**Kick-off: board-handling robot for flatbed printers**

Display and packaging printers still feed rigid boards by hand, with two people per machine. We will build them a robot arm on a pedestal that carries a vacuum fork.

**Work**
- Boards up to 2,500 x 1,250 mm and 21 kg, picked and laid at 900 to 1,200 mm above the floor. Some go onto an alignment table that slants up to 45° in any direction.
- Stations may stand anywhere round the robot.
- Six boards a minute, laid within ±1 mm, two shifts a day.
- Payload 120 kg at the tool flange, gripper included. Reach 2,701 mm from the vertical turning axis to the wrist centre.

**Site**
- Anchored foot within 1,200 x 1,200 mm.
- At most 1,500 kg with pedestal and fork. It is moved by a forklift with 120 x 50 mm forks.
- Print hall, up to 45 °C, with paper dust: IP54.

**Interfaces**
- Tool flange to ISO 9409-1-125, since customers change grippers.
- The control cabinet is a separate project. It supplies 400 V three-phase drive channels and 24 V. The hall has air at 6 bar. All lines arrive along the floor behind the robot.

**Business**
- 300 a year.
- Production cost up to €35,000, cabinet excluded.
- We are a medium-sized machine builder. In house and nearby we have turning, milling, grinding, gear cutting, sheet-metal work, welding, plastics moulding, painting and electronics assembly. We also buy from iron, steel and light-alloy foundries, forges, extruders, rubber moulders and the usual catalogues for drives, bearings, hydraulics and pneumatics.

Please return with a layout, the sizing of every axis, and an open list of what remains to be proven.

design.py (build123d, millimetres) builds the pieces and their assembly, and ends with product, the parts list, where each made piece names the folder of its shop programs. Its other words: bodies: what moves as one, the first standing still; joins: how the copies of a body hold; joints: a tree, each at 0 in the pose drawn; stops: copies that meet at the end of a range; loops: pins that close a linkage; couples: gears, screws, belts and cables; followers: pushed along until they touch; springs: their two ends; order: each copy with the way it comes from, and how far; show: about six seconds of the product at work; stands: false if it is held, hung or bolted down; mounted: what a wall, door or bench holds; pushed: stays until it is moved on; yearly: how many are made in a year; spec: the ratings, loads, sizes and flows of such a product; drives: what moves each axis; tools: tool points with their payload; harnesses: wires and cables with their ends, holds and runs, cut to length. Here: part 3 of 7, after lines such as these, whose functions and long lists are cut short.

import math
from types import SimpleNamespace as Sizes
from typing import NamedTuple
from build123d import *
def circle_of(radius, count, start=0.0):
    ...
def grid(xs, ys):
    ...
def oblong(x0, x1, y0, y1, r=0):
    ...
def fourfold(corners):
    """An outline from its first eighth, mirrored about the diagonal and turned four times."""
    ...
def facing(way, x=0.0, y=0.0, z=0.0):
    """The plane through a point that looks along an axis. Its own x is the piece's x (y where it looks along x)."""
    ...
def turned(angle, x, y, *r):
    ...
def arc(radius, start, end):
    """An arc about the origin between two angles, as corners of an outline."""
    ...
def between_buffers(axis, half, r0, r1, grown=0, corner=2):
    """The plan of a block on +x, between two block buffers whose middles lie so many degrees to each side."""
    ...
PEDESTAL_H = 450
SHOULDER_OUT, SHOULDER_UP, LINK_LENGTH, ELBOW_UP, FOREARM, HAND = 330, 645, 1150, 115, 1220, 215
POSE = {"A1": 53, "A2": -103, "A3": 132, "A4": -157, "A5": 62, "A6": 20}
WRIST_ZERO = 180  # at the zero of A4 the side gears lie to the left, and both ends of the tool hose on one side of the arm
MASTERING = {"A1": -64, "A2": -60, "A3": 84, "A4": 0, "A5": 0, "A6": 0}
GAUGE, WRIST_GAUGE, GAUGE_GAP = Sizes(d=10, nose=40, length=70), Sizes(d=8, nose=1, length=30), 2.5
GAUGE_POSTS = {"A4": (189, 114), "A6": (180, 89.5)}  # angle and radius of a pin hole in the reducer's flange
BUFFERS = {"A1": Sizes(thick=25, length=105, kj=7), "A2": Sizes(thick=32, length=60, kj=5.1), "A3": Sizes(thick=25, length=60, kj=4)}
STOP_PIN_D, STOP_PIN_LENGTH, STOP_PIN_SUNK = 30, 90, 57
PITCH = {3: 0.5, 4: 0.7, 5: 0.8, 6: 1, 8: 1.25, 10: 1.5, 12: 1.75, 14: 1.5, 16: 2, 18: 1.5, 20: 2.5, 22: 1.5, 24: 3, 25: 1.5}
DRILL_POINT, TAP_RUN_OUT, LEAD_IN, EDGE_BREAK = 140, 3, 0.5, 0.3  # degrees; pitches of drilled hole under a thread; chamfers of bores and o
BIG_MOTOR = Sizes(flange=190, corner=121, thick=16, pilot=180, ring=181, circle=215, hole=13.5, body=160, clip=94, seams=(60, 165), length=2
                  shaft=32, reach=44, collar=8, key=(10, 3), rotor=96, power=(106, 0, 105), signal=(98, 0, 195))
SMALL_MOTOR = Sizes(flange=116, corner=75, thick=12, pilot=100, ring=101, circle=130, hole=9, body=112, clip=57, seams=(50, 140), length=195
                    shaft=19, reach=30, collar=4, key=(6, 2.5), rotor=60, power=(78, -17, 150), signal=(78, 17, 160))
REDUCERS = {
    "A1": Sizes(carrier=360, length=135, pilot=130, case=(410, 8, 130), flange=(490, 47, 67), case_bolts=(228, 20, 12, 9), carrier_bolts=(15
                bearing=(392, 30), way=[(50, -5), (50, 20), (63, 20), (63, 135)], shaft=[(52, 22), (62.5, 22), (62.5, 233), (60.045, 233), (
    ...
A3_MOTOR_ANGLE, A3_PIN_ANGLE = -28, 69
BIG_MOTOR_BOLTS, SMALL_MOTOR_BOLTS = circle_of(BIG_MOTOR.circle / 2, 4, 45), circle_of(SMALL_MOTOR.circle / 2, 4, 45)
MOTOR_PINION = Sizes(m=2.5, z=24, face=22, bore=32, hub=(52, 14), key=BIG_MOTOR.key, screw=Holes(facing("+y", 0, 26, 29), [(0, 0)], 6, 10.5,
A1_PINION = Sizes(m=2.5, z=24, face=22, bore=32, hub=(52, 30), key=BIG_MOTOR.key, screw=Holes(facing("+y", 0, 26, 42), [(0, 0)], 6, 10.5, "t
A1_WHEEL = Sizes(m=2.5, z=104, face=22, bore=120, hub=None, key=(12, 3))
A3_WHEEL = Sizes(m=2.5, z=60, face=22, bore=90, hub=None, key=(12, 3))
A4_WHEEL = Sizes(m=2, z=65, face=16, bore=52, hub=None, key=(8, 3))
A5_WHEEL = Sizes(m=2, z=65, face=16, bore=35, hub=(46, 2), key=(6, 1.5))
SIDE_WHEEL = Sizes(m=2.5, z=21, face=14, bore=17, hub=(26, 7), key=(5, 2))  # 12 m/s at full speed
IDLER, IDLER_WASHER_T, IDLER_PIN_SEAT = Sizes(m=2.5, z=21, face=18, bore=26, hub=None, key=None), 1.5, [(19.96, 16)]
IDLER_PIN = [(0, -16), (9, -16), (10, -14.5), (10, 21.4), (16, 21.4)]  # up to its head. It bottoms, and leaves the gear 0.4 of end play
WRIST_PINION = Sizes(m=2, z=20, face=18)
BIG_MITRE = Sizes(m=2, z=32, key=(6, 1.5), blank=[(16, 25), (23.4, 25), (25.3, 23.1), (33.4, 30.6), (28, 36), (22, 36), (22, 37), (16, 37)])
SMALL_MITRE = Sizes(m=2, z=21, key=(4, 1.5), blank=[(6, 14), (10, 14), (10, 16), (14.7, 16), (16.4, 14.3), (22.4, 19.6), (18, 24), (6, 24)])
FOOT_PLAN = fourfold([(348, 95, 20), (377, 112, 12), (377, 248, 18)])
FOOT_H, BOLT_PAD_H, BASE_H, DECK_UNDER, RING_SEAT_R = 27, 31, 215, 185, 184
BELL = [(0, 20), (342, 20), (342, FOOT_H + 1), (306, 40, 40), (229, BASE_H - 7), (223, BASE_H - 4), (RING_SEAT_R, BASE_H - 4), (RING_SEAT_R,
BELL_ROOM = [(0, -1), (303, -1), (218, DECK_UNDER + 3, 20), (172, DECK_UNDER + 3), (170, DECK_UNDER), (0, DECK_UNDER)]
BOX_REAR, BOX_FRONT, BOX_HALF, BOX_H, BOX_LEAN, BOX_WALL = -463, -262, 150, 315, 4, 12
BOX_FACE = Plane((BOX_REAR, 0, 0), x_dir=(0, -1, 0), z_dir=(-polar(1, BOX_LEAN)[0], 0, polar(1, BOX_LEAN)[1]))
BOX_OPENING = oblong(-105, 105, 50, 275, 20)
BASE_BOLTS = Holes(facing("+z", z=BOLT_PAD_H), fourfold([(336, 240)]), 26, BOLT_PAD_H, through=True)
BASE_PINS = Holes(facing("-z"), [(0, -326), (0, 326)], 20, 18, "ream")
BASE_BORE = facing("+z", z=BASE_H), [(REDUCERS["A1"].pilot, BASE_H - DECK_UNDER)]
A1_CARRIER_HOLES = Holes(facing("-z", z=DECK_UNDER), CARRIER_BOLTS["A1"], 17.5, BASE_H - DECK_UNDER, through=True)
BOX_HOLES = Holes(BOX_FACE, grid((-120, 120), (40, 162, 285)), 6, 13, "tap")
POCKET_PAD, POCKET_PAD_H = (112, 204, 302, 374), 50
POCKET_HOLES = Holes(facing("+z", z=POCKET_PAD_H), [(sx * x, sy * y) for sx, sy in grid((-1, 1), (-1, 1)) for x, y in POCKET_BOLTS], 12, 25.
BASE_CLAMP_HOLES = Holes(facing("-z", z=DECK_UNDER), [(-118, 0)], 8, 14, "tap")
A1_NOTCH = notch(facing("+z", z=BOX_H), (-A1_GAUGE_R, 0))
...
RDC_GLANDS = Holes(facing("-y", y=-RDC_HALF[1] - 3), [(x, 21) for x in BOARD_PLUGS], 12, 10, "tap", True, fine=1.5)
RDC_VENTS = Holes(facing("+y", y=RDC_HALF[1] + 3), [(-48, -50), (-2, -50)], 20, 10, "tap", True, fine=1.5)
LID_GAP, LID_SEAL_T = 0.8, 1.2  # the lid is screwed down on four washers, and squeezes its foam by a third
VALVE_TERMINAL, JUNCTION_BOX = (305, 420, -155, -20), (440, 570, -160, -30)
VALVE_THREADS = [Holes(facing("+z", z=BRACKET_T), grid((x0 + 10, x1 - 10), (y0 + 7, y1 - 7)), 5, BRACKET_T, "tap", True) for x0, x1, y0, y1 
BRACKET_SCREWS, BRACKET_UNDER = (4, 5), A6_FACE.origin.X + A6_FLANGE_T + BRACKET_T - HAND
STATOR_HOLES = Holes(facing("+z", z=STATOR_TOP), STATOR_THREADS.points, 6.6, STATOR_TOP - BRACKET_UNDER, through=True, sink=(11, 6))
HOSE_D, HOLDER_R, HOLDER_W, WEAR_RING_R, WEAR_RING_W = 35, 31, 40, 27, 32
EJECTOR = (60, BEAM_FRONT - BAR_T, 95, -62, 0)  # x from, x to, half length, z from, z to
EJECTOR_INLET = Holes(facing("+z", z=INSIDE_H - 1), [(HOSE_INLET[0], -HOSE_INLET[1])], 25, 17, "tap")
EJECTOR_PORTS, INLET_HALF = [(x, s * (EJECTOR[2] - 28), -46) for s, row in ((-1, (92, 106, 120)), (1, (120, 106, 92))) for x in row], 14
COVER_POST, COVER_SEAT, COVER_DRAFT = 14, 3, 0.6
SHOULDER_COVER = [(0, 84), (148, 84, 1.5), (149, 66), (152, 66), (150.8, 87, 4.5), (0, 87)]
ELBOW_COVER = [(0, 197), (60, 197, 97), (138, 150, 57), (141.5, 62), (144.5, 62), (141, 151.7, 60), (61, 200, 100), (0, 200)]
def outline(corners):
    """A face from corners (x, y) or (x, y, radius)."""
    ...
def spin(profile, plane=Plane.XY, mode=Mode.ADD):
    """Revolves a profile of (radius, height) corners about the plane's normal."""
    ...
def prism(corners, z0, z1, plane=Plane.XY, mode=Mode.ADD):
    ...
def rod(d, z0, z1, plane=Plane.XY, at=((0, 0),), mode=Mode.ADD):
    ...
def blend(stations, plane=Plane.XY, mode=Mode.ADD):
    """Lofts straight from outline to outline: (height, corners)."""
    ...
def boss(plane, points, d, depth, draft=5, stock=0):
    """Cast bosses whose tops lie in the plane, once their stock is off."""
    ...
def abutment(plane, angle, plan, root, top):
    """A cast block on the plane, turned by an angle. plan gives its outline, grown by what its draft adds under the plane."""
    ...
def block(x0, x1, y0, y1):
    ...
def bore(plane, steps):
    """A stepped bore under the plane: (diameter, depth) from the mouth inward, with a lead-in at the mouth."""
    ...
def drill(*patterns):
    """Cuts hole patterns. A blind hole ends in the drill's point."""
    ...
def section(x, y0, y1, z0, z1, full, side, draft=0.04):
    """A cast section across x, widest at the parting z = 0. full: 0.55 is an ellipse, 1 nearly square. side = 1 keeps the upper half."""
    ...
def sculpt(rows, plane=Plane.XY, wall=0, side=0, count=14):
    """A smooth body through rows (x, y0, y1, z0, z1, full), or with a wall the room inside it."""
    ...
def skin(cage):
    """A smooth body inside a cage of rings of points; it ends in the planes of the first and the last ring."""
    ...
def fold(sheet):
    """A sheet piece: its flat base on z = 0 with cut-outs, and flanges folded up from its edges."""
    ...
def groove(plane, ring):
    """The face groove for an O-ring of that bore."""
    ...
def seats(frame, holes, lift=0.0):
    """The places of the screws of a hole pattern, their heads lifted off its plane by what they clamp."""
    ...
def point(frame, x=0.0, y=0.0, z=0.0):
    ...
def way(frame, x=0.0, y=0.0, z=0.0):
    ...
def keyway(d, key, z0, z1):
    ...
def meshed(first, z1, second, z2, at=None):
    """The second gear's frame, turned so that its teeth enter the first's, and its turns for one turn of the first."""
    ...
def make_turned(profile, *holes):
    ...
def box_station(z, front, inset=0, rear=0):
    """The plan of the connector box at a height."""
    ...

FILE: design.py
def base_body(stock=0):
    """The base as it is moulded; stock lies on the machined faces."""
    x0, x1, y0, y1 = POCKET_PAD
    with BuildPart() as body:
        extrude(outline(FOOT_PLAN), FOOT_H, dir=(0, 0, 1), taper=2)
        spin(BELL if not stock else [*BELL[:6], (BELL[5][0] - 1, BASE_H + stock), (0, BASE_H + stock)])
        for s in (-1, 1):
            abutment(STOP_DECK, 180 + s * STOP_SWING, block(210, 245, *sorted((s * (TAB_HALF + 0.1), s * (TAB_HALF + 40)))), -110, 11)
        abutment(facing("+z", z=BASE_H - DRAIN_DROP), DRAIN_ANGLE, block(226, DRAIN_PAD_R, -16, 16), -50, 15)
        blend([box_station(0, BOX_FRONT), box_station(BOX_H, BOX_FRONT)])
        fillet(body.faces().sort_by(Axis.Z)[-1].edges(), 8)
        blend([box_station(10, -100, 6, 60), box_station(BASE_H - 8, -100, 6, 60)])
        boss(BASE_BOLTS.plane, BASE_BOLTS.points, 52, 10, stock=stock)
        for sx, sy in grid((-1, 1), (-1, 1)):
            for top, spread, inward in ((POCKET_PAD_H - 4, 1.5, 52), (POCKET_PAD_H + stock, 0, 0)):
                blend([(z, oblong(*sorted((sx * (x0 - e), sx * (x1 + e))), *sorted((sy * (y0 - e - inward), sy * (y1 + e))), 8)) for z, e in ((10, spread + 1), (top, spread))])
        if stock:
            extrude(body.faces().sort_by(Axis.Z)[0], stock, dir=(0, 0, -1))
    return body.part


def base_room():
    with BuildPart() as room:
        spin(BELL_ROOM)
        blend([box_station(z, BOX_FRONT - BOX_WALL, BOX_WALL, 22) for z in (16, BOX_H - BOX_WALL)])
        blend([box_station(z, -150, BOX_WALL + 8, 60) for z in (18, DECK_UNDER - 5)])
        prism(BOX_OPENING, -40, 40, BOX_FACE)
    return room.part


def make_base():
    with BuildPart() as base:
        add(base_body())
        add(base_room(), mode=Mode.SUBTRACT)
        bore(*BASE_BORE)
        drill(BASE_BOLTS, BASE_PINS, A1_CARRIER_HOLES, BOX_HOLES, POCKET_HOLES, BASE_CLAMP_HOLES, A1_NOTCH, A1_DRAIN_PORT, A1_DRAIN[0])
        drill(A1_DRAIN[1])
    return base.part


def outrigger_ring(inner, outer, levels, rounds, wall=0):
    """The cage of one section, whose top and underside fall away from the parting; with a wall, that of the room inside."""
    halves = []
    for x, z, r, up in zip(outer, levels, rounds, (1, -1)):
        across = (Vector(x, outer[2]) - Vector(inner)).normalized()
        a, b, r = Vector(inner) + across * wall, Vector(x, outer[2]) - across * wall, max(r - 0.6 * wall, 6)
        width = (b - a).length
        ridge = a + across * (min(max(-a.Y / across.Y, 1.5 * r), width - 1.5 * r) if b.Y > 0 else width / 2)
        halves.append([p + Vector(0, 0, z + up * (drop + wall + OUTRIGGER_CROWN * (abs(p.Y) - abs(ridge.Y))))
                       for p, drop in ((a, r), (a + across * r, 0), (ridge, 0), (b - across * r, 0), (b, r))])
    return halves[0] + halves[1][::-1]


def tail_window():
    """The opening in the outrigger's corner, with its rolled lip."""
    corners = [Vector(u, z) for u, z, _ in TAIL_WINDOW]
    outward = [(corners[(k + 1) % len(corners)] - corners[k - 1]).cross(Vector(0, 0, 1)).normalized() for k in range(len(corners))]
    ring = lambda depth, flare, bulging: [WINDOW_PLANE.from_local_coords(p + out * flare + Vector(0, 0, depth + bulging * row[2])) for p, out, row in zip(corners, outward, TAIL_WINDOW)]
    return skin([ring(-36, 0, False), *(ring(*lip, True) for lip in WINDOW_LIP), ring(44, WINDOW_LIP[-1][1], False)])


def column_body(stock=0):
    x0, x1, reach = SHELF
    with BuildPart() as body:
        spin([(r, z - stock * (z == RIM_UNDER), *c) for r, z, *c in COLUMN_FOOT])
        add(sculpt(CHEEK_ROWS, CHEEK_PLANE, side=1, count=20))
        *rings, end = [outrigger_ring(*row) for row in OUTRIGGER_ROWS]
        add(skin([*rings, [p + PIVOT.z_dir * stock for p in end]]))
        blend(RIM_LUG, OUTRIGGER_PLANE)
        spin([(0, 380), (GEAR_ROOM_R + 16, 380), (GEAR_ROOM_R + 16, 503, 14), (0, 512)])
        spin([(0, 335), (84, 335), (118, 420, 60), (126, 500), (0, 500)], facing("+z", A1_MOTOR_SEAT.origin.X))
        prism([(-20, -20), (-50, -128, 10), (-182, -128, 50), (-254, -70, 50), (-256, -20)], 380, 480)
        blend([(-y, oblong(-228 - e, -144 + e, under, BRACKET_HOLES.plane.origin.Z + 2 + e, 3)) for y, e, under in ((134, 1.5, 616), (171, 0, 636))], OUTRIGGER_PLANE)
        blend([(z, [(x0 - e, under, 4), (x1 + e, under, 4), *[(x, SHELF_TOP + (stock and stock + e)) for x in (x1 + e, x0 - e)]]) for z, e, under in ((0, 4, 624), (reach, 0, 630))], OUTRIGGER_PLANE)
        blend([(z, oblong(x0 + 2 - e, x0 + 40 + e, 590, 635)) for z, e in ((120, 1.5), (reach - 3, 0))], OUTRIGGER_PLANE)
        boss(CHEEK_HOLES.plane, CHEEK_HOLES.points, 30, 45, 12, stock)
        boss(facing("+y", SHOULDER_OUT, 22, SHOULDER_UP), [(0.92 * x, -0.92 * z) for x, z in A2_NOTCH.points], 70, 22)
        front, parting = block(225, 269, -105, -BUFFERS["A2"].length / 2), A2_BUFFER_LEVEL.origin.Y
        abutment(A2_BUFFER_LEVEL, A2_BUFFER_AT, front, parting, 15)
        blend([(parting - y, [turned(A2_BUFFER_AT, *corner) for corner in front(grown)]) for y, grown in ((0, 2), (70, -6))], A2_BUFFER_LEVEL)
        abutment(A2_REAR_LEVEL, A2_REAR_LEAN, block(-52, 0, -34, 34), -112, 34)
        boss(A2_FACE, [(0, 0)], A2_FACE_D, 6, stock=stock)
        for holes, d, depth in ((WALL_CLAMP_HOLE, 30, 16), (RIM_CLAMP_HOLE, 26, 85), (DECK_BOSS_HOLE, 28, 26)):
            boss(holes.plane, holes.points, d, depth, 3, stock)
        boss(A2_FACE, A2_NOTCH.points, 24, 6, stock=stock)
    return body.part


def column_sump(stock=0):
    """The oil room under the deck, round the A1 reducer and its gears."""
    with BuildPart() as room:
        spin([(r, z - stock * (z < RIM_UNDER), *c) for r, z, *c in SUMP])
        rod(2 * GEAR_ROOM_R, 360, GEAR_ROOF)
        prism(GEAR_ROOM_PLAN, DECK_TOP, GEAR_ROOF)
        rod(30, -34, 0, A1_MOTOR_SEAT, BIG_MOTOR_BOLTS, Mode.SUBTRACT)
    return room.part


def column_room(stock=0):
    """The open tub round the A1 motor, the hollow tail behind it, and the hollow cheek round the A2 motor."""
    with BuildPart() as tail:
        add(skin([outrigger_ring(*row, COLUMN_WALL) for row in OUTRIGGER_ROWS[TAIL_ROOM]]))
        prism(oblong(-200, 200, -200, 200), -200, BULKHEAD_T, BULKHEAD, Mode.SUBTRACT)
        rod(BULKHEAD_HOLE_D, -BULKHEAD_T, 2 * BULKHEAD_T, BULKHEAD)
        add(tail_window())
    with BuildPart() as room:
        add(sculpt(CHEEK_ROWS[CHEEK_ROOM], CHEEK_PLANE, COLUMN_WALL, side=1))
        prism(CHEEK_ROOM_PLAN, DECK_TOP, 900, mode=Mode.INTERSECT)
        prism(oblong(-100, GEAR_ROOM_PLAN[0][0] + COLUMN_WALL, 0, 300), 400, TUB_FLOOR + 2, mode=Mode.SUBTRACT)
        rod(2 * GEAR_ROOM_R + 34, 400, TUB_FLOOR + 2, mode=Mode.SUBTRACT)
        spin([(0, -4), (CUP_R, -4), (CUP_R + 4, 230), (0, 230)], A2_MOTOR_SEAT)
        rod(2 * CUP_R - 12, -5, stock, A2_MOTOR_SEAT, mode=Mode.SUBTRACT)
        prism(TUB_PLAN, TUB_FLOOR, 720)
        prism(oblong(45, 125, 530, 640, 25), 10, 130, facing("+x"))
        add(tail.part)
        prism(fourfold([(97, 76)]), -4, stock, A1_MOTOR_SEAT, Mode.SUBTRACT)
        prism([(-68, -36, 10), (66, -70), (66, 150), (-68, 150)], -4, 0, TUB_PAD, Mode.SUBTRACT)
        rod(25, -4, stock, TUB_PAD, A1_OIL_HOLE.points, Mode.SUBTRACT)
        prism(oblong(-222, -148, 138, 170), BRACKET_HOLES.plane.origin.Z - 30, 730, mode=Mode.SUBTRACT)
        rod(42, -100, 40, PIVOT)
    return room.part


def rim_notches():
    with BuildPart() as notches:
        with Locations((0, 0, RIM_UNDER + NOTCH_H)), PolarLocations(RIM_R, NOTCHES):
            Box(2 * NOTCH_DEEP, NOTCH_W, NOTCH_H + 10, align=(Align.CENTER, Align.CENTER, Align.MAX))
    return notches.part


def make_column():
    with BuildPart() as column:
        add(column_body())
        for room in (column_sump(), column_room(), rim_notches()):
            add(room, mode=Mode.SUBTRACT)
        prism(BRACKET_FLAT, 0, 30, BRACKET_HOLES.plane, Mode.SUBTRACT)
        for seat in (A1_CASE_SEAT, A1_MOTOR_BORE, A1_SEAL_BORE, A2_PILOT_BORE, A2_MOTOR_BORE, (PIVOT, PIN_SEAT)):
            bore(*seat)
        drill(RIM_HOLES, A1_MOTOR_HOLES, A2_MOTOR_HOLES, A2_CARRIER_HOLES, CHEEK_HOLES, A2_BUFFER_SEAT, A2_REAR_BUFFER_HOLE, A2_NOTCH, DECK_BOSS_HOLE,
              SHOULDER_COVER_HOLES, BRACKET_HOLES, SHELF_HOLES, TUB_CLAMP_HOLES, WALL_CLAMP_HOLE, RIM_CLAMP_HOLE, GAUGE_HOLE, SHELF_TIE_HOLE, A1_OIL_HOLE)
        for holes in zip(*A2_OIL_WAYS, A1_LEVEL_WAY):
            drill(*holes)
    return column.part


def link_body(stock=0):
    with BuildPart() as body:
        add(sculpt(LINK_ROWS, count=18))
        for plane, dome in ((LINK_FOOT, FOOT_DOME), (LINK_HEAD, HEAD_DOME)):
            spin([(r, h or stock, *c) for r, h, *c in dome], plane)
        prism(CRANK_LUG, -185, stock, CRANK_FACE)
        prism(FOOT_LUG, -75, stock, LINK_FOOT)
        for lug in (STOP_LUG, GAUGE_EAR):
            blend([(z, [(x0, back, 8), (x1, back, 8), (x1, LINK_FOOT.origin.Y + stock), (x0, LINK_FOOT.origin.Y + stock)]) for z, (x0, x1, back) in lug])
        for holes in LINK_TIE_HOLES:
            for x, z in holes.points:
                y = holes.plane.origin.Y
                blend([(z + math.copysign(1, z) * out, oblong(x - 10 - e, x + 10 + e, y - e, y + 24 + e, 2)) for out, e in ((-abs(z), 0.02 * abs(z)), (10, -0.2))])
        boss(A3_STOP_SEAT[0], [(0, 0)], STOP_BOSS_D, 16, 15, stock)
        boss(LINK_CLAMP_HOLE.plane, LINK_CLAMP_HOLE.points, 26, 20, 15, stock)
        boss(HEAD_CLAMP_HOLES.plane, [(0, 0)], 54, 22, 15, stock)
    return body.part


def link_room():
    with BuildPart() as room:
        add(sculpt(LINK_ROWS, wall=LINK_WALL, count=18))
        spin(FOOT_ROOM, LINK_FOOT)
        spin(HEAD_ROOM, LINK_HEAD)
        rod(CRANK_D - 6, -130, 0, CRANK, mode=Mode.SUBTRACT)
        rod(STOP_BOSS_D, -STOP_PIN_SUNK - 9, 0, A3_STOP_SEAT[0], mode=Mode.SUBTRACT)
        rod(42, -150, 40, CRANK)
        rod(CABLE_WAY_D, -300, -200, LINK_FOOT)
        rod(CABLE_WAY_D, -240, -150, LINK_HEAD)
        prism(LINK_WINDOW, 280, 390, facing("-y"))
    return room.part


def make_link_arm():
    with BuildPart() as link:
        add(link_body())
        add(link_room(), mode=Mode.SUBTRACT)
        for seat in (FOOT_SEAT, HEAD_SEAT, A2_STOP_SEAT, A3_STOP_SEAT, (CRANK, PIN_SEAT)):
            bore(*seat)
        drill(FOOT_HOLES, HEAD_HOLES, LINK_EARTH_HOLE, FOOT_CLAMP_HOLES, HEAD_CLAMP_HOLES, LINK_CLAMP_HOLE, *LINK_TIE_HOLES, A2_GAUGE_HOLE, A3_NOTCH)
    return link.part


def eye_body(stock=0):
    with BuildPart() as body:
        with BuildSketch(Plane.XY.offset(-stock)) as plan:
            Circle(EYE_R)
            Rectangle(EYE_SHANK + 3, EYE_W, align=(Align.MIN, Align.CENTER))
            fillet(plan.vertices().filter_by_position(Axis.X, 1, EYE_R), 16)
        extrude(amount=EYE_W + 2 * stock, taper=EYE_DRAFT)
    return body.part


def make_eye():
    with BuildPart() as eye:
        add(eye_body())
        split(bisect_by=EYE_THREAD.plane, keep=Keep.BOTTOM)
        bore(*EYE_BORE)
        drill(EYE_THREAD)
    return eye.part


def make_cylinder_head():
    with BuildPart() as head:
        prism(HEAD_PLAN, 0, HEAD_T)
        bore(*HEAD_BORE)
        bore(*GLAND_BORE)
        drill(HEAD_TIE_HOLES, *HEAD_GALLERIES)
        drill(HEAD_PORTS, *HEAD_END_PORTS, HEAD_VALVE_PORTS)
        drill(HEAD_WAYS)
    return head.part


def make_rod_gland():
    with BuildPart() as gland:
        spin(ROD_GLAND)
        for inner in (ROD_SEAL_GROOVE, WIPER_GROOVE):
            rod(*inner, mode=Mode.SUBTRACT)
        for d, z0, z1 in (GLAND_RING_GROOVE, GLAND_CLIP_GROOVE):
            spin(oblong(d / 2, d, z0, z1), mode=Mode.SUBTRACT)
    return gland.part


def make_barrel():
    a, b, c, length, (wider, lead) = BARREL_D / 2 - BARREL_WALL, BARREL_D / 2, EDGE_BREAK, BARREL_TO - BARREL_FROM, BARREL_LEAD
    return make_turned([(a, lead), (a + wider, 0), (b - c, 0), (b, c), (b, length - c), (b - c, length), (a + wider, length), (a, length - lead)])


def make_piston_rod():
    across, middle, width = ROD_FLATS
    with BuildPart() as piece:
        spin(PISTON_ROD)
        for s in (-1, 1):
            prism(oblong(*sorted((s * across / 2, s * across)), -across, across), middle - width / 2, middle + width / 2, mode=Mode.SUBTRACT)
    return piece.part


def make_piston():
    with BuildPart() as piece:
        spin(PISTON)
        drill(PISTON_THREAD, PISTON_PIN_HOLES)
        groove(PISTON_THREAD.plane, PISTON_RING)
    return piece.part


def make_bellows(length):
    """The folds between the cuffs. The three are one moulding, drawn apart because only the folds stretch"""
    rear, front = (d / 2 for d in CUFF_BORES)
    radii = [rear, *[FOLD_RADII[k % 2] for k in range(1, 2 * FOLDS)], front]
    folds = [(r, (length - FOLD_WALL) * k / (2 * FOLDS)) for k, r in enumerate(radii)]
    with BuildPart() as bellows:
        for (r0, z0), (r1, z1) in zip(folds, folds[1:]):
            land = math.copysign(CUFF_WALL, r1 - r0)
            wall = [(r0, z0), (r0 + land, z0), (r1 - land, z1), (r1, z1)]
            spin(wall + [(r, z + FOLD_WALL) for r, z in wall[::-1]])
    return bellows.part


def make_cuff(d):
    return make_turned(oblong(d / 2 - CUFF_GRIP, d / 2 + CUFF_WALL, 0, CUFF_LENGTH))


def make_worm_clip(d):
    """DIN 3017, 9 wide, round a cuff of that bore."""
    r = d / 2 + CUFF_WALL - CUFF_GRIP
    worm = facing("+y", r + 5, 0, CUFF_LENGTH / 2)
    with BuildPart() as clip:
        spin(oblong(r, r + 0.7, 0.5, CUFF_LENGTH - 0.5))
        prism(oblong(-4.7, 4.5, -4.5, 4.5, 2), -7, 7, worm)
        prism(circle_of(7 / math.sqrt(3), 6), 7, 13, worm)
    return clip.part


def make_gauge():
    with BuildPart() as gauge:
        spin([(0, -PORT_STUD), (9, -PORT_STUD), (9, 0), (13, 0), (13, 5), (11, 5), (11, 14), (0, 14)])
        spin([(0, -13), (21, -13, 2), (21, 14, 1), (18, 14), (18, 12), (0, 12)], facing("+y", z=28))
    return gauge.part


def elbow_cups(wall=0):
    for plane, r in ((A3_FLOOR, ELBOW_CUP_R), (A3_MOTOR_SEAT.offset(-22), A3_MOTOR_CUP_R)):
        spin([(0, -8 * wall), (r + wall, -8 * wall), (r + wall + 6, 200), (0, 200)], plane, Mode.SUBTRACT)

def arm_body(stock=0):
    with BuildPart() as body:
        add(sculpt(ARM_ROWS, ARM_PLANE, count=18))
        prism([(ARM_REAR + 8, -140), (ARM_REAR + 3, 0), (ARM_REAR + 8, 140), (ARM_REAR - 30, 140), (ARM_REAR - 30, -140)], 0, 330, mode=Mode.SUBTRACT)
        prism(MOTOR_PLATE, ARM_REAR - 16, ARM_REAR + 28, facing("+x"))
        for seat in WRIST_MOTOR_SEATS:
            prism(oblong(-220, 220, -100, 100), stock, 40, seat, Mode.SUBTRACT)
        spin([(r, h or stock, *c) for r, h, *c in ARM_COLLAR], ARM_FACE)
        spin([(0, -8), (A3_CLEAR_R, -8), (A3_CLEAR_R + 20, 50), (0, 50)], A3_FACE, Mode.SUBTRACT)
        spin(ELBOW_BARREL, facing("+y"))
        spin(A3_GEAR_CASE, facing("+y", A3_MOTOR_AT[0], 0, A3_MOTOR_AT[1]))
        boss(A3_FACE, [(0, 0)], A3_FACE_D, 8, stock=stock)
        elbow_cups()
        boss(A3_HUB, [(0, 0)], 184, 20)
        blend([(z, fourfold([(97 + e, 77 + e, 6)])) for z, e in ((-24, 1), (stock, 0))], A3_MOTOR_SEAT)
        boss(VALVE_HOLES.plane, VALVE_HOLES.points, 26, 24, 10, stock)
        boss(ARM_GLAND_HOLE.plane, ARM_GLAND_HOLE.points, 40, 18, 25, stock)
        abutment(A3_BUFFER_LEVEL, A3_MIDDLE, lambda grown: between_buffers("A3", A3_STOP_HALF, A3_STOP_R - 23, A3_STOP_R + 28, grown), -45, 14)
    return body.part


def arm_room():
    with BuildPart() as room:
        add(sculpt(ARM_ROWS, ARM_PLANE, ARM_WALL, count=18))
        prism(oblong(ARM_REAR + 24, ARM_FRONT - 34, -200, 200), -200, 400, mode=Mode.INTERSECT)
        spin([(0, -20), (A3_CLEAR_R + 10, -20), (A3_CLEAR_R + 34, 50), (0, 50)], A3_FACE, Mode.SUBTRACT)
        elbow_cups(11)
        rod(202, -50, 50, ARM_FACE)
        rod(46, 135, 190, A6_CABLE_WAY)
        for seat in WRIST_MOTOR_SEATS:
            rod(64, -30, 40, seat)
            rod(CARDAN_TUBE + 7, -CONNECTING_SPANS[0].length, -29, seat)
    return room.part


def make_arm_housing():
    with BuildPart() as arm:
        add(arm_body())
        add(arm_room(), mode=Mode.SUBTRACT)
        rod(A3_IDLER_ROOM_D, 0, A3_MOTOR_BORE[1][1][1], A3_IDLER_SEAT[0], mode=Mode.SUBTRACT)
        rod(A3_PINION_WELL[0], -A3_PINION_WELL[1], 0, A3_MOTOR_SEAT, mode=Mode.SUBTRACT)
        for seat in (A3_GEAR_POCKET, A3_MOTOR_BORE, A3_IDLER_SEAT, CUFF_SEAT, *WRIST_MOTOR_BORES):
            bore(*seat)
        drill(A3_MOTOR_HOLES, A3_CARRIER_HOLES, *WRIST_MOTOR_HOLES, ARM_TIE_HOLES, CUFF_HOLES, VALVE_HOLES, ARM_GLAND_HOLE, ELBOW_COVER_HOLES, ELBOW_CLAMP_HOLES, A3_GAUGE_WAY)
        drill(A3_PIN_HOLES, *A3_BUFFER_SEATS, A3_GAUGE_HOLE, *HUB_ACCESS_HOLES)
        for holes in zip(*A3_OIL_WAYS):
            drill(*holes)
    return arm.part


def make_gear_housing():
    with BuildPart() as housing:
        spin(GEAR_HOUSING)
        rod(PINION_ROOM_D, HOUSING_FLOOR, HOUSING_FRONT, at=PINION_AT, mode=Mode.SUBTRACT)
        for seat in (*PINION_BORES, *PINION_SEAL_SEATS):
            bore(*seat)
        rod(*BORE_CLIP, at=PINION_AT, mode=Mode.SUBTRACT)
        drill(HOUSING_HOLES, A6_MOTOR_HOLES, *A4_OIL_HOLES)
    return housing.part


def wrist_body(stock=0):
    with BuildPart() as body:
        spin([(r, x + stock * ((x == NECK_SHOULDER.origin.X) - (x == NECK_FACE.origin.X)), *c) for r, x, *c in NECK], facing("+x"))
        half = DRUM_HALF + stock
        spin([(0, -half), (DRUM_R - 1.2, -half), (DRUM_R, 0), (DRUM_R - 1.2, half), (0, half)], facing("+y"))
    return body.part


def make_wrist_body():
    with BuildPart() as body:
        add(wrist_body())
        spin(NECK_ROOM, facing("+x"), Mode.SUBTRACT)
        for seat in NECK_BORES:
            bore(*seat)
        rod(*NECK_CLIP, facing("+x"), mode=Mode.SUBTRACT)
        drill(NECK_HOLES, A5_CARRIER_HOLES, A5_PIN_HOLES, *A5_BUFFER_HOLES, A4_NOTCH, A5_NOTCH)
    return body.part


def swing_body(stock=0):
    side, hinge_line = facing("-y"), Pos(A6_FACE.origin.X, SWING_RIM.origin.Y)
    with BuildPart() as body:
        add(Solid.make_loft([hinge_line * Rot(0, 0, 90 + angle) * section(0, near, far, -half, half, ROUND, 0, 0.01) for angle, near, far, half in SWING_ROWS]))
        prism(CROTCH, -FORK_GAP, FORK_GAP, side, Mode.SUBTRACT)
        slopes = [face for face in body.faces().filter_by(GeomType.PLANE) if 0.1 < abs(face.normal_at().Z) < 0.9]
        fillet([edge for face in slopes for edge in face.edges() if edge.geom_type != GeomType.LINE], CROTCH_ROUND)
        if stock:
            for plane, r in ((SWING_RIM, RING_R), (A6_FACE, BARREL_R)):
                spin([(0, 0), (r - 0.5, 0), (r - 0.7, stock), (0, stock)], plane)
        spin([(0, -70), (32, -70), (33, 0), (32, 36, 12), (0, 36)], facing("+y", CROSS_AT))
        blend([(y, oblong(A5_POST_HOLE.plane.origin.X, -50, -half, half, 2)) for y, half in ((FORK_GAP, 13), (84, 12))], side)
        extrude(side.offset(FORK_GAP).location * outline([(x + math.copysign(1.2, x), z + math.copysign(1.2, z), r + 1.2) for x, z, r in GEAR_CASE_PLAN]),
                -CASE_FACE.origin.Y - FORK_GAP + stock, dir=side.z_dir, taper=1.2)
    return body.part


def make_swing_housing():
    with BuildPart() as housing:
        add(swing_body())
        prism(GEAR_POCKET, -GEAR_POCKET_DEEP, 0, CASE_FACE, Mode.SUBTRACT)
        for seat in (RIM_BORE, *SWING_BORES, SIDE_IDLER_SEAT):
            bore(*seat)
        drill(RING_HOLES, CAP_HOLES, A6_CASE_HOLES, CARTRIDGE_SCREWS, COVER_SCREWS, A5_POST_HOLE)
        for holes in zip(*A5_OIL_WAYS):
            drill(*holes)
    return housing.part


def make_side_cover():
    with BuildPart() as cover:
        prism(GEAR_CASE_PLAN, 0, COVER_T)
        fillet(cover.faces().sort_by(Axis.Z)[-1].edges(), COVER_EDGE)
        prism(GEAR_POCKET, 0, COVER_HOLLOW, mode=Mode.SUBTRACT)
        drill(COVER_HOLES)
    return cover.part


def make_cardan_hub(d, key):
    """A closed, grease-filled cup with two tracks; the needle rollers in them are drawn as one with their pin"""
    mouth = CARDAN_HUB + HUB_MOUTH
    with BuildPart() as hub:
        spin([(0, 27), (d / 2, 27), (d / 2, 1), (d / 2 + 1, 0), (HUB_R, 0), (HUB_R, mouth), (CARDAN_BALL / 2 + 0.1, mouth), (CARDAN_BALL / 2 + 0.1, 29), (0, 29)])
        spin(oblong(BOOT_BEAD[0], HUB_R, *BOOT_BEAD[1:]), Plane.XY.offset(CARDAN_HUB), Mode.SUBTRACT)
        prism(oblong(-CARDAN_PIN / 2 - 0.02, CARDAN_PIN / 2 + 0.02, -CARDAN_SPAN / 2 - 0.4, CARDAN_SPAN / 2 + 0.4), CARDAN_HUB - 7, mouth, mode=Mode.SUBTRACT)
        keyway(d, key, 0, 27)
        drill(HUB_SET_SCREW)
    return hub.part


def make_connecting_shaft():
    """From a keyed sleeve on the motor's shaft down to the ball and pin in the pinion's hub."""
    ball, r, top, floor = -CONNECTING_SPANS[0].length, SMALL_MOTOR.shaft / 2 + 0.02, -SMALL_MOTOR.collar, -SMALL_MOTOR.reach - 1
    with BuildPart() as shaft:
        spin([(0, ball - 7), (SHAFT_NECK_R, ball - 7), (CARDAN_BALL / 2 + 0.7, ball, 7), (SHAFT_NECK_R, ball + 7), (SHAFT_NECK_R, ball + 26), (CARDAN_TUBE / 2, ball + 40),
              (CARDAN_TUBE / 2, floor - 14), (16, floor - 8), (16, top), (r, top), (r, floor), (3, floor), (3, floor - 24), (CARDAN_TUBE / 2 - 2, floor - 24), (CARDAN_TUBE / 2 - 2, ball + 50), (0, ball + 50)])
        keyway(SMALL_MOTOR.shaft, SMALL_MOTOR.key, floor, top)
        drill(SLEEVE_SET_SCREW)
        with Locations((0, 0, ball)):
            Cylinder(CARDAN_PIN / 2, CARDAN_SPAN, rotation=(90, 0, 0))
    return shaft.part


def make_boot_collar():
    """The hub's half of a boot. The boot is one moulding that bends with the joint; its halves are drawn lapped on a sphere about the joint's middle"""
    (bead, z0, z1), inside, outside = BOOT_BEAD, HUB_R - BOOT_GRIP, HUB_R + BOOT_WALL
    return make_turned([(inside, 1), (outside, 1), (outside, HUB_MOUTH), *arc(BOOT_R + BOOT_WALL, 39, 57), *arc(BOOT_R, 57, 40), (inside, HUB_MOUTH), (inside, z1), (bead, z1), (bead, z0), (inside, z0)])


def make_joint_boot():
    """The shaft's half."""
    inside, outside, end = SHAFT_NECK_R - BOOT_GRIP, SHAFT_NECK_R + BOOT_WALL, BANDS_AT[1] + BAND_W + 0.5
    return make_turned([*arc(BOOT_R, 46, 66), (outside, BANDS_AT[1]), (outside, end), (inside, end), (inside, BANDS_AT[1]), *arc(BOOT_R - BOOT_WALL, 70, 46)])


def make_boot_band(seat):
    r = seat + BOOT_WALL - BOOT_GRIP
    return make_turned(oblong(r, r + BAND_T, 0, BAND_W))


def make_coupling():
    with BuildPart() as coupling:
        spin([(9.52, 0), (16, 0), (16, 47), (8.52, 47), (7.52, 46), (7.52, 26.2), (9.52, 26.2)])
        keyway(SMALL_MOTOR.shaft, SMALL_MOTOR.key, 0, 26.2)
        keyway(15, (5, 2), 26, 47)
        drill(HUB_SET_SCREW)
    return coupling.part


def tine_section():
    with BuildSketch() as profile:
        Circle(TINE_D / 2)
        add(outline(TINE_RAIL))
        Circle(TINE_D / 2 - TINE_WALL, mode=Mode.SUBTRACT)
        with Locations(*TINE_PORTS):
            Circle(PORT_D / 2)
            Circle((8 - PITCH[8]) / 2, mode=Mode.SUBTRACT)
    return profile.sketch


def make_tine():
    with BuildPart() as tine:
        extrude(tine_section(), TINE_LENGTH, dir=(0, 0, 1))
        drill(CUP_HOLES, TINE_THREADS)
    return tine.part


def make_tine_bar():
    with BuildPart() as bar:
        fold(TINE_BAR)
        for edge in BAR_THREADS:
            y, lead = edge.plane.origin.Y, math.copysign(BAR_LEAD, edge.plane.origin.Y)
            prism([(y - lead, 0), (y, 0), (y, BAR_LEAD)], -BEAM_HALF, BEAM_HALF, facing("+x"), Mode.SUBTRACT)
        drill(TINE_SCREWS, *BAR_THREADS, EJECTOR_THREADS, SENSOR_THREADS)
    return bar.part


def make_feed_rotor():
    with BuildPart() as rotor:
        prism(ROTOR_BLOCK, 8.5, FEED_T - FEED_PLAY)
        rod(2 * FEED_R + 2, 0, FEED_STEP, mode=Mode.SUBTRACT)
        spin(FEED_ROTOR)
        drill(*FEED_HOLES)
        with BuildSketch(), Locations(*FLANGE_DOWEL.points):
            SlotOverall(DOWEL_SLOT_LENGTH, FLANGE_DOWEL.d, rotation=90)
        extrude(amount=FEED_T, mode=Mode.SUBTRACT)
    return rotor.part


def make_feed_stator():
    """A ring round the rotor, with a block for its ports and a lug that the hose bracket holds."""
    with BuildPart() as stator:
        spin(oblong(FEED_CORE_R + 0.1, FEED_R, FEED_PLAY, FEED_STEP - FEED_PLAY))
        for plan in (STATOR_LUG, [turned(STATOR_BLOCK_ANGLE, *corner) for corner in STATOR_BLOCK]):
            prism(plan, BRACKET_UNDER, STATOR_TOP)
        drill(STATOR_HOLES)
    return stator.part


def make_plunger():
    """Sprung stem of a suction cup; z = 0 bears under the tine's rail."""
    with BuildPart() as plunger:
        spin([(0, 14.5), (4, 14.5), (4, 0), (5, 0), (5, -36), (3, -36), (3, -CUP_DROP - 8), (0, -CUP_DROP - 8)])
        prism(circle_of(7.5, 6), -5, 0)
        prism(circle_of(5.8, 6), -CUP_DROP, 4 - CUP_DROP)
        rod(3, -CUP_DROP - 8, 14.5, mode=Mode.SUBTRACT)
    return plunger.part


def make_suction_cup():
    r = CUP_D / 2
    return make_turned([(3, 0), (8, 0), (8, -9), (r - 2, -13), (13, -19), (r, -CUP_H), (r - 1.5, -CUP_H), (11, -19), (r - 5, -13.6), (7, -11), (3, -11)])


def make_tee(last):
    """The push-in fitting over a cup; a tine's last one is an elbow, which shuts the line."""
    with BuildPart() as tee:
        prism(circle_of(7.5, 6), 0, 17)
        rod(10, -TEE_HALF, 0 if last else TEE_HALF, facing("+x", z=11))
        rod(4, -TEE_HALF, 2 if last else TEE_HALF, facing("+x", z=11), mode=Mode.SUBTRACT)
        rod(8, 0, 10, mode=Mode.SUBTRACT)
    return tee.part


def make_sensor_mount():
    with BuildPart() as mount:
        prism(MOUNT_PLAN, 0, MOUNT_W)
        drill(SENSOR_HOLE, MOUNT_THREADS)
    return mount.part


def clamp_eye(height, swivel=0):
    return Pos(0, 0, height) * Rot(0, -swivel, 0) * facing("+x").location


def make_clamp(d, height, stud=CLAMP_STUD, swivel=0):
    """A rubber-lined cable clamp on a stud; the cable runs along x, or is swivelled up from it."""
    with BuildPart() as clamp:
        spin([(0, -stud), (4, -stud), (4, 0), (8, 0), (8, height - d / 2 - 1), (0, height - d / 2 - 1)])
        spin(oblong(d / 2, d / 2 + CLAMP_WALL, -CLAMP_W / 2, CLAMP_W / 2, 1.5), Plane(clamp_eye(height, swivel)))
        if swivel:
            rod(d, -CLAMP_W, CLAMP_W, Plane(clamp_eye(height, swivel)), mode=Mode.SUBTRACT)
    return clamp.part


def ball_ring(d, r, width):
    """The section of a ball of radius r, bored to d and cut to a width."""
    half = math.degrees(math.asin(width / 2 / r))
    return [(d / 2, -width / 2, 1.5), *arc(r, -half, half), (d / 2, width / 2, 1.5)]


def make_ball_holder(d, height, stud):
    with BuildPart() as holder:
        spin([(0, -stud), (4, -stud), (4, 0), (13, 0), (13, height - d / 2 - 4), (0, height - d / 2 - 4)])
        spin(ball_ring(d, HOLDER_R, HOLDER_W), Plane(clamp_eye(height)))
    return holder.part


def make_post_clamp(d, height):
    """The same on an arm, with a foot for two screws; the cable runs along z, POST_REACH from the post."""
    with BuildPart() as clamp:
        prism(oblong(-9, 9, -25, 25, 7), 0, POST_FOOT)
        rod(6.6, 0, POST_FOOT, at=POST_SCREWS, mode=Mode.SUBTRACT)
        rod(16, POST_FOOT, height + 6)
        prism(oblong(0, POST_REACH - d / 2 - 2, -6, 6), height - 4, height + 4)
        spin(oblong(d / 2, d / 2 + CLAMP_WALL, -CLAMP_W / 2, CLAMP_W / 2, 1.5), facing("+z", POST_REACH, 0, height))
    return clamp.part


def rdc_plan(inset, z):
    x, y = (half - inset - (RDC_H - z) * 0.02 for half in RDC_HALF)
    return z, oblong(-x, x, -y, y, 8)


def rdc_body(stock=0):
    with BuildPart() as body:
        blend([rdc_plan(0, -stock), rdc_plan(0, RDC_H + stock)])
        for holes in (RDC_GLANDS, RDC_VENTS):
            y = holes.plane.origin.Y
            blend([(z, oblong(-66 - e, 66 + e, *sorted((y * 0.92, y + math.copysign(stock and stock + e, y))))) for z, e in ((8, 0), (RDC_H + stock, 1.5))])
    return body.part


def rdc_room(stock=0):
    with BuildPart() as room:
        blend([rdc_plan(RDC_WALL, RDC_FLOOR), rdc_plan(RDC_WALL, RDC_H + 20)])
        for x, y in RDC_LID_HOLES.points:
            extrude(outline(oblong(x - 9, x + 9, y - 9, y + 9, 6)), RDC_H + 21, dir=(0, 0, 1), taper=1.2, mode=Mode.SUBTRACT)
        top = BOARD_POSTS.plane.origin.Z + stock
        with Locations(*[(x, y, top / 2) for x, y in BOARD_POSTS.points]):
            Cone(4.5 + top * 0.02, 4.5, top, mode=Mode.SUBTRACT)
    return room.part


def make_rdc_box():
    with BuildPart() as box:
        add(rdc_body())
        add(rdc_room(), mode=Mode.SUBTRACT)
        drill(RDC_FEET, RDC_LID_HOLES, BOARD_POSTS, RDC_GLANDS, RDC_VENTS)
    return box.part


def make_lid_seal():
    with BuildPart() as seal:
        prism(rdc_plan(0.5, RDC_H)[1], 0, LID_SEAL_T)
        prism(rdc_plan(RDC_WALL, RDC_H)[1], 0, LID_SEAL_T, mode=Mode.SUBTRACT)
        rod(14, 0, LID_SEAL_T, at=RDC_LID_HOLES.points)
        rod(9.2, 0, LID_SEAL_T, at=RDC_LID_HOLES.points, mode=Mode.SUBTRACT)
    return seal.part


def make_gland(d, clear):
    r, stud, top = d / 2, 2 * d / 3, 9 + d
    with BuildPart() as gland:
        prism(circle_of(0.72 * d, 6, 30), 0, 4)
        spin([(0, -stud), (r, -stud), (r, 6), (stud, 6), (stud, top, 3), (0, top)])
        rod(clear, -stud, top, mode=Mode.SUBTRACT)
    return gland.part

def make_round_socket(d, out):
    with BuildPart() as socket:
        prism(circle_of(15, 6), 0, 5)
        rod(ROUND_SOCKETS.d, -16, 0)
        spin([(0, 1), (d / 2, 1), (d / 2, out, 1), (0, out)])
    return socket.part


def make_bus_box():
    inner, outer = BUS_BOX_PORTS
    with BuildPart() as box:
        prism(BUS_BOX, 0, BUS_BOX_OUT)
        fillet(box.faces().sort_by(Axis.Z)[-1].edges(), 3)
        prism(BUS_BOX_FOOT, 0, 6)
        rod(14, inner[2], 0, at=[inner[:2]])
        rod(14, BUS_BOX_OUT - 4, outer[2], at=[outer[:2]])
        rod(5.5, 0, 6, at=BUS_BOX_SCREWS.points, mode=Mode.SUBTRACT)
    return box.part


def make_air_inlet():
    with BuildPart() as inlet:
        add(make_round_socket(19, 16))
        prism(circle_of(13, 6), 14, AIR_NIPPLE)
        drill(AIR_NIPPLE_THREAD)
    return inlet.part


def coupling_axis():
    return Pos(0, 0, 18) * Rot(COUPLING_BEND, 0, 0)


def make_air_coupling():
    """A swivel bend with a quick coupling and its sliding sleeve."""
    axis = Plane(coupling_axis())
    with BuildPart() as coupling:
        rod(AIR_NIPPLE_THREAD.d, -10, 18)
        prism(circle_of(11, 6), 0, 7)
        spin([(0, -9), (9, -9, 7), (9, 38), (12, 38), (12, 52), (14, 52, 1), (14, 80, 2), (9, 80), (9, 96, 1), (0, 96)], axis)
        prism(circle_of(14, 6), 36, 48, axis)
    return coupling.part


def make_motor_socket():
    w, length, h = MOTOR_SOCKET
    with BuildPart() as socket:
        prism(oblong(-w / 2, w / 2, -72, 72, 5), 0, 5)
        prism(oblong(-w / 2, w / 2, -length / 2, length / 2, 5), 5, h)
        prism(oblong(-17, 17, -47, 47, 4), -14, 0)
        rod(4.5, 0, 5, at=[(x - MOTOR_SOCKET_AT[0], y - MOTOR_SOCKET_AT[1]) for x, y in SOCKET_SCREWS.points], mode=Mode.SUBTRACT)
    return socket.part


def make_motor_plug():
    w, length, h = MOTOR_SOCKET
    with BuildPart() as plug:
        blend([(h, oblong(-w / 2, w / 2, -length / 2, length / 2, 5)), (h + 66, oblong(-w / 2 + 2, w / 2 - 2, -length / 2 + 10, length / 2 - 10, 8))])
        spin([(0, h), (19, h), (19, h + 90, 5), (0, h + 90)])
    return plug.part


def make_valve_terminal():
    x0, x1, y0, y1 = VALVE_TERMINAL
    with BuildPart() as valves:
        prism(oblong(x0, x1, y0, y1, 4), 0, 6)
        prism(oblong(x0, x1, y0 + 15, y1 - 15, 3), 6, 34)
        for k in range(6):
            prism(oblong(x0 + 5 + 18 * k, x0 + 20 + 18 * k, y0 + 18, y1 - 18, 1), 34, 62)
        rod(9, 62, 68, at=grid([x0 + 12.5 + 18 * k for k in range(6)], (y0 + 45, y0 + 65)))  # manual overrides
        rod(5.5, 0, 6, at=VALVE_THREADS[0].points, mode=Mode.SUBTRACT)
    return valves.part


def make_junction_box():
    x0, x1, y0, y1 = JUNCTION_BOX
    with BuildPart() as box:
        prism(oblong(x0, x1, y0 + 14, y1 - 14, 8), 0, 78)
        fillet(box.faces().sort_by(Axis.Z)[-1].edges(), 5)
        prism(oblong(x0 - 1, x1 + 1, y0 + 13, y1 - 13, 9), 58, 62)
        prism(oblong(x0, x1, y0, y1, 4), 0, 6)
        rod(5.5, 0, 6, at=VALVE_THREADS[1].points, mode=Mode.SUBTRACT)
    return box.part


def make_ejector():
    x0, x1, half, z0, z1 = EJECTOR
    with BuildPart() as ejector:
        prism(oblong(x0, x1 - 8, -half + 28, half - 28, 3), z0, z1)
        prism(oblong(x1 - 8, x1, -half, half), z0 + 14, z1 - 12)
        prism(oblong(HOSE_INLET[0] - 17, HOSE_INLET[0] + 17, -HOSE_INLET[1] - 24, -HOSE_INLET[1] + 30, 6), z1 - 8, INSIDE_H - 1)
        rod(6.6, x1 - 8, x1, facing("+x"), [(y, -z) for y, z in EJECTOR_THREADS.points], Mode.SUBTRACT)
        drill(EJECTOR_INLET)
    return ejector.part


def make_ejector_inlet():
    with BuildPart() as inlet:
        prism(oblong(-INLET_HALF, INLET_HALF, -24, 24, 3), 0, 22)
        fillet(inlet.faces().sort_by(Axis.Z)[-1].edges(), 2)
        rod(EJECTOR_INLET.d, -18, 0)
    return inlet.part


def cover_wells(holes, top):
    """The wells down which a cover's screws go."""
    with BuildPart() as wells:
        for x, y in holes.points:
            spin([(0, 0), (2.75, 0), (2.75, COVER_SEAT), (4.75, COVER_SEAT), (4.75 + top * math.tan(math.radians(COVER_DRAFT)), top), (0, top)], facing("+z", x, y))
    return wells.part


def cover_shell(profile, holes, window):
    """A cover's skin, with hollow posts down to its screws and a window for the motor."""
    top = profile[-1][1]
    spin(profile)
    inside = Solid.revolve(Plane.XZ.location * outline([(0, 0), (profile[len(profile) // 2][0] - 0.5, 0), *[(max(r - 1, 0), z - 1, *c) for r, z, *c in profile[len(profile) // 2 + 1:]]]), 360, Axis.Z)
    add([Solid.make_cone(COVER_POST / 2, COVER_POST / 2 + top * math.tan(math.radians(COVER_DRAFT)), top, Plane((x, y, 0))) & inside for x, y in holes.points])
    add(cover_wells(holes, top), mode=Mode.SUBTRACT)
    extrude(window, top + 1, dir=(0, 0, 1), taper=COVER_DRAFT, mode=Mode.SUBTRACT)


def make_shoulder_cover():
    with BuildPart() as cover:
        cover_shell(SHOULDER_COVER, SHOULDER_COVER_HOLES, outline([(85, -85, 10), (85, 85, 10), (-30, 85, 10), (-60, 170), (-170, 170), (-170, -45), (-85, -45, 10), (-85, -85, 10)]))
    return cover.part


def make_elbow_cover():
    with BuildPart() as cover:
        cover_shell(ELBOW_COVER, ELBOW_COVER_HOLES, Rot(0, 0, -A3_MOTOR_ANGLE) * outline([(52, -90, 12), (200, -90), (200, 131), (-2, 131, 12), (-2, 82, 12), (52, 82, 12)]))
        for angle, half, top in ((-52, 28, 146), (-142, 34, 160)):
            prism([(-half - 2, 30), (half + 2, 30), (half, top, 24), (-half, top, 24)], 100, 160, facing("+x").rotated((0, 0, angle)), Mode.SUBTRACT)
    return cover.part


def on(frame, holes, turn=0.0):
    return seats(frame, holes)[0] * Rot(0, 0, turn)


FLOOR = Location()
BASE = Pos(0, 0, PEDESTAL_H) * Rot(0, 0, 180)
COLUMN = BASE * Rot(0, 0, -POSE["A1"])
LINK = COLUMN * Pos(SHOULDER_OUT, 0, SHOULDER_UP) * Rot(0, POSE["A2"], 0)
ARM = LINK * Pos(LINK_LENGTH, 0, 0) * Rot(0, POSE["A3"], 0)
CUFF = ARM * Pos(FOREARM, 0, ELBOW_UP)
WRIST = CUFF * Rot(WRIST_ZERO - POSE["A4"], 0, 0)
SWING = WRIST * Rot(0, -POSE["A5"], 0)
TOOL = SWING * Pos(HAND, 0, 0) * Rot(-POSE["A6"], 0, 0)

PINS = [COLUMN * PIVOT.location, LINK * CRANK.location]
EYE_MIDDLES = [Vector(point(pin, z=EYE_GAP + EYE_W / 2)) for pin in PINS]
BALANCER_SPAN = EYE_MIDDLES[1] - EYE_MIDDLES[0]
BALANCER = Plane(EYE_MIDDLES[0], x_dir=Vector(way(PINS[0], z=1)).cross(BALANCER_SPAN), z_dir=BALANCER_SPAN).location
EYES = [Plane(point(pin, z=EYE_GAP), x_dir=BALANCER_SPAN * s, z_dir=way(pin, z=1)).location for pin, s in zip(PINS, (1, -1))]
HEAD = BALANCER * Pos(0, 0, HEAD_AT)
ROD_AT = BALANCER * Pos(0, 0, BALANCER_SPAN.length - EYE_SHANK - ROD_LENGTH)
BELLOWS_ENDS = HEAD * Pos(0, 0, GLAND_END), ROD_AT * Pos(0, 0, ROD_LENGTH - CUFF_LENGTH)
CUFFS_AT = BELLOWS_ENDS[0] * Pos(0, 0, -CUFF_LENGTH) * Rot(0, 0, 45), BELLOWS_ENDS[1] * Rot(0, 0, 45)  # a driver passes between the tie bolts

GEAR_HOUSING_AT = ARM * ARM_FACE.location
FLANGE_AT = TOOL * facing("+x", -FLANGE_T).location
REDUCER_AT = {"A1": BASE * Pos(0, 0, BASE_H), "A2": COLUMN * A2_FACE.location, "A3": ARM * A3_FACE.location,
              "A4": WRIST * NECK_FACE.location, "A5": WRIST * A5_FACE.location, "A6": TOOL * facing("-x", -FLANGE_T).location}
CASE_AT = {"A1": COLUMN * Pos(0, 0, BASE_H), "A2": LINK * facing("-y", y=A2_FACE.origin.Y).location, "A3": LINK * Pos(LINK_LENGTH, 0, 0) * A3_FACE.location,
           "A4": CUFF * NECK_FACE.location, "A5": SWING * A5_FACE.location, "A6": SWING * facing("-x", HAND - FLANGE_T).location}
MOTOR_AT = {"A1": COLUMN * A1_MOTOR_SEAT.location * Rot(0, 0, 90), "A2": COLUMN * A2_MOTOR_SEAT.location * Rot(0, 0, 180), "A3": ARM * A3_MOTOR_SEAT.location,
            "A4": ARM * WRIST_MOTOR_SEATS[0].location * Rot(0, 0, 90), "A5": ARM * WRIST_MOTOR_SEATS[1].location * Rot(0, 0, 90),
            "A6": GEAR_HOUSING_AT * A6_MOTOR_HOLES.plane.location * Rot(0, 0, 90)}
MOTORS = {"A1": (BIG_MOTOR, (0, -1, 0)), "A2": (BIG_MOTOR, (0, -1, 0)), "A3": (BIG_MOTOR, (0, 1, 0)), **{a: (SMALL_MOTOR, (0.34, 0, -0.94)) for a in ("A4", "A5")}, "A6": (SMALL_MOTOR, (0, 0, 1))}
FLIP = Rot(180, 0, 0)

# Each turning train, from its reducer back to its motor: the frame of each shaft, and its turns for one of the shaft before
A1_ROTOR, A1_STAGE = meshed(REDUCER_AT["A1"], A1_WHEEL.z, MOTOR_AT["A1"], A1_PINION.z)
A2_ROTOR = REDUCER_AT["A2"] * Pos(0, 0, A2_FACE.origin.Y - A2_MOTOR_SEAT.origin.Y) * FLIP
IDLER_PINS = ARM * A3_IDLER_SEAT[0].location, SWING * SIDE_IDLER_SEAT[0].location
A3_IDLER, A3_IDLER_STAGE = meshed(REDUCER_AT["A3"], A3_WHEEL.z, IDLER_PINS[0] * Pos(0, 0, (IDLER_PIN[3][1] - IDLER.face) / 2), IDLER.z)
A3_ROTOR, A3_STAGE = meshed(A3_IDLER, IDLER.z, MOTOR_AT["A3"], MOTOR_PINION.z)
TUBE_AT, TUBE_STAGE = meshed(REDUCER_AT["A5"], BIG_MITRE.z, WRIST * facing("-x").location, BIG_MITRE.z, point(WRIST, -30, 30))
A4_INPUT = TUBE_AT * Pos(0, 0, -NECK_FACE.origin.X)
A4_PINION, A4_STAGE = meshed(A4_INPUT, A4_WHEEL.z, GEAR_HOUSING_AT * Pos(*PINION_AT[0]), WRIST_PINION.z)
A5_PINION, A5_STAGE = meshed(TUBE_AT, A5_WHEEL.z, GEAR_HOUSING_AT * Pos(*PINION_AT[1]), WRIST_PINION.z)
FRONT_CROSS, FRONT_STAGE = meshed(REDUCER_AT["A6"], SMALL_MITRE.z, SWING * facing("-y", CROSS_AT).location, SMALL_MITRE.z, point(SWING, CROSS_AT + 20, -20))
SIDE_IDLER, SIDE_IDLER_STAGE = meshed(FRONT_CROSS, SIDE_WHEEL.z, IDLER_PINS[1] * Pos(0, 0, (IDLER_PIN[3][1] - IDLER.face) / 2), IDLER.z)
REAR_CROSS, REAR_STAGE = meshed(SIDE_IDLER, IDLER.z, SWING * facing("-y").location, SIDE_WHEEL.z)
SHAFT_AT, SHAFT_STAGE = meshed(REAR_CROSS, SMALL_MITRE.z, WRIST * facing("-x").location, SMALL_MITRE.z, point(WRIST, -20, -20))
A6_ROTOR = SHAFT_AT * Pos(0, 0, FOREARM - ARM_FRONT - HOUSING_REAR)
PINIONS = {"A4": A4_PINION, "A5": A5_PINION}
WRIST_ROTORS = {a: Plane(MOTOR_AT[a].position, x_dir=Vector(way(p, y=1)).cross(Vector(way(MOTOR_AT[a], z=1))), z_dir=way(MOTOR_AT[a], z=1)).location for a, p in PINIONS.items()}
PINION_HUBS = {a: p * Pos(0, 0, CARDAN_AT + CARDAN_HUB - ARM_FRONT) * FLIP for a, p in PINIONS.items()}
BOOT_COLLARS, BOOT_CUFFS = [hub * Pos(0, 0, CARDAN_HUB) for hub in PINION_HUBS.values()], [rotor * Pos(0, 0, -CONNECTING_SPANS[0].length) for rotor in WRIST_ROTORS.values()]
CARTRIDGES = [SWING * facing("-y", x).location for x in (0, CROSS_AT)]
A1_PINION_AT, A3_PINION_AT = (rotor * Pos(0, 0, -BIG_MOTOR.collar - gear.face - gear.hub[1]) for rotor, gear in ((A1_ROTOR, A1_PINION), (A3_ROTOR, MOTOR_PINION)))

GAUGE_POST_AT = {a: CASE_AT[a] * Rot(0, 0, angle) * facing("-z", r, 0, REDUCERS[a].flange[1]).location for a, (angle, r) in GAUGE_POSTS.items()}
GAUGE_POST_AT["A5"] = on(SWING, A5_POST_HOLE, 180)
GAUGE_AT = {a: on(frame, holes) * Pos(0, 0, GAUGE_GAP) for a, frame, holes in (  # each over its notch, as that lies when the axis is mastered
    ("A1", COLUMN * Rot(0, 0, MASTERING["A1"]), A1_NOTCH), ("A2", LINK * Rot(0, -MASTERING["A2"], 0) * Pos(-SHOULDER_OUT, 0, -SHOULDER_UP), A2_NOTCH),
    ("A3", ARM * Rot(0, -MASTERING["A3"], 0) * Pos(-LINK_LENGTH), A3_NOTCH), ("A4", CUFF * Rot(WRIST_ZERO, 0, 0), A4_NOTCH), ("A5", SWING, A5_NOTCH), ("A6", SWING * facing("+x", HAND - FLANGE_T).location, A6_NOTCH))}

FEED_AT = TOOL * facing("+x").location
STATOR_AT = SWING * facing("+x", HAND).location * Rot(0, 0, HOLDER_ANGLE)
STATOR_BLOCK_AT = STATOR_AT * Rot(0, 0, STATOR_BLOCK_ANGLE)
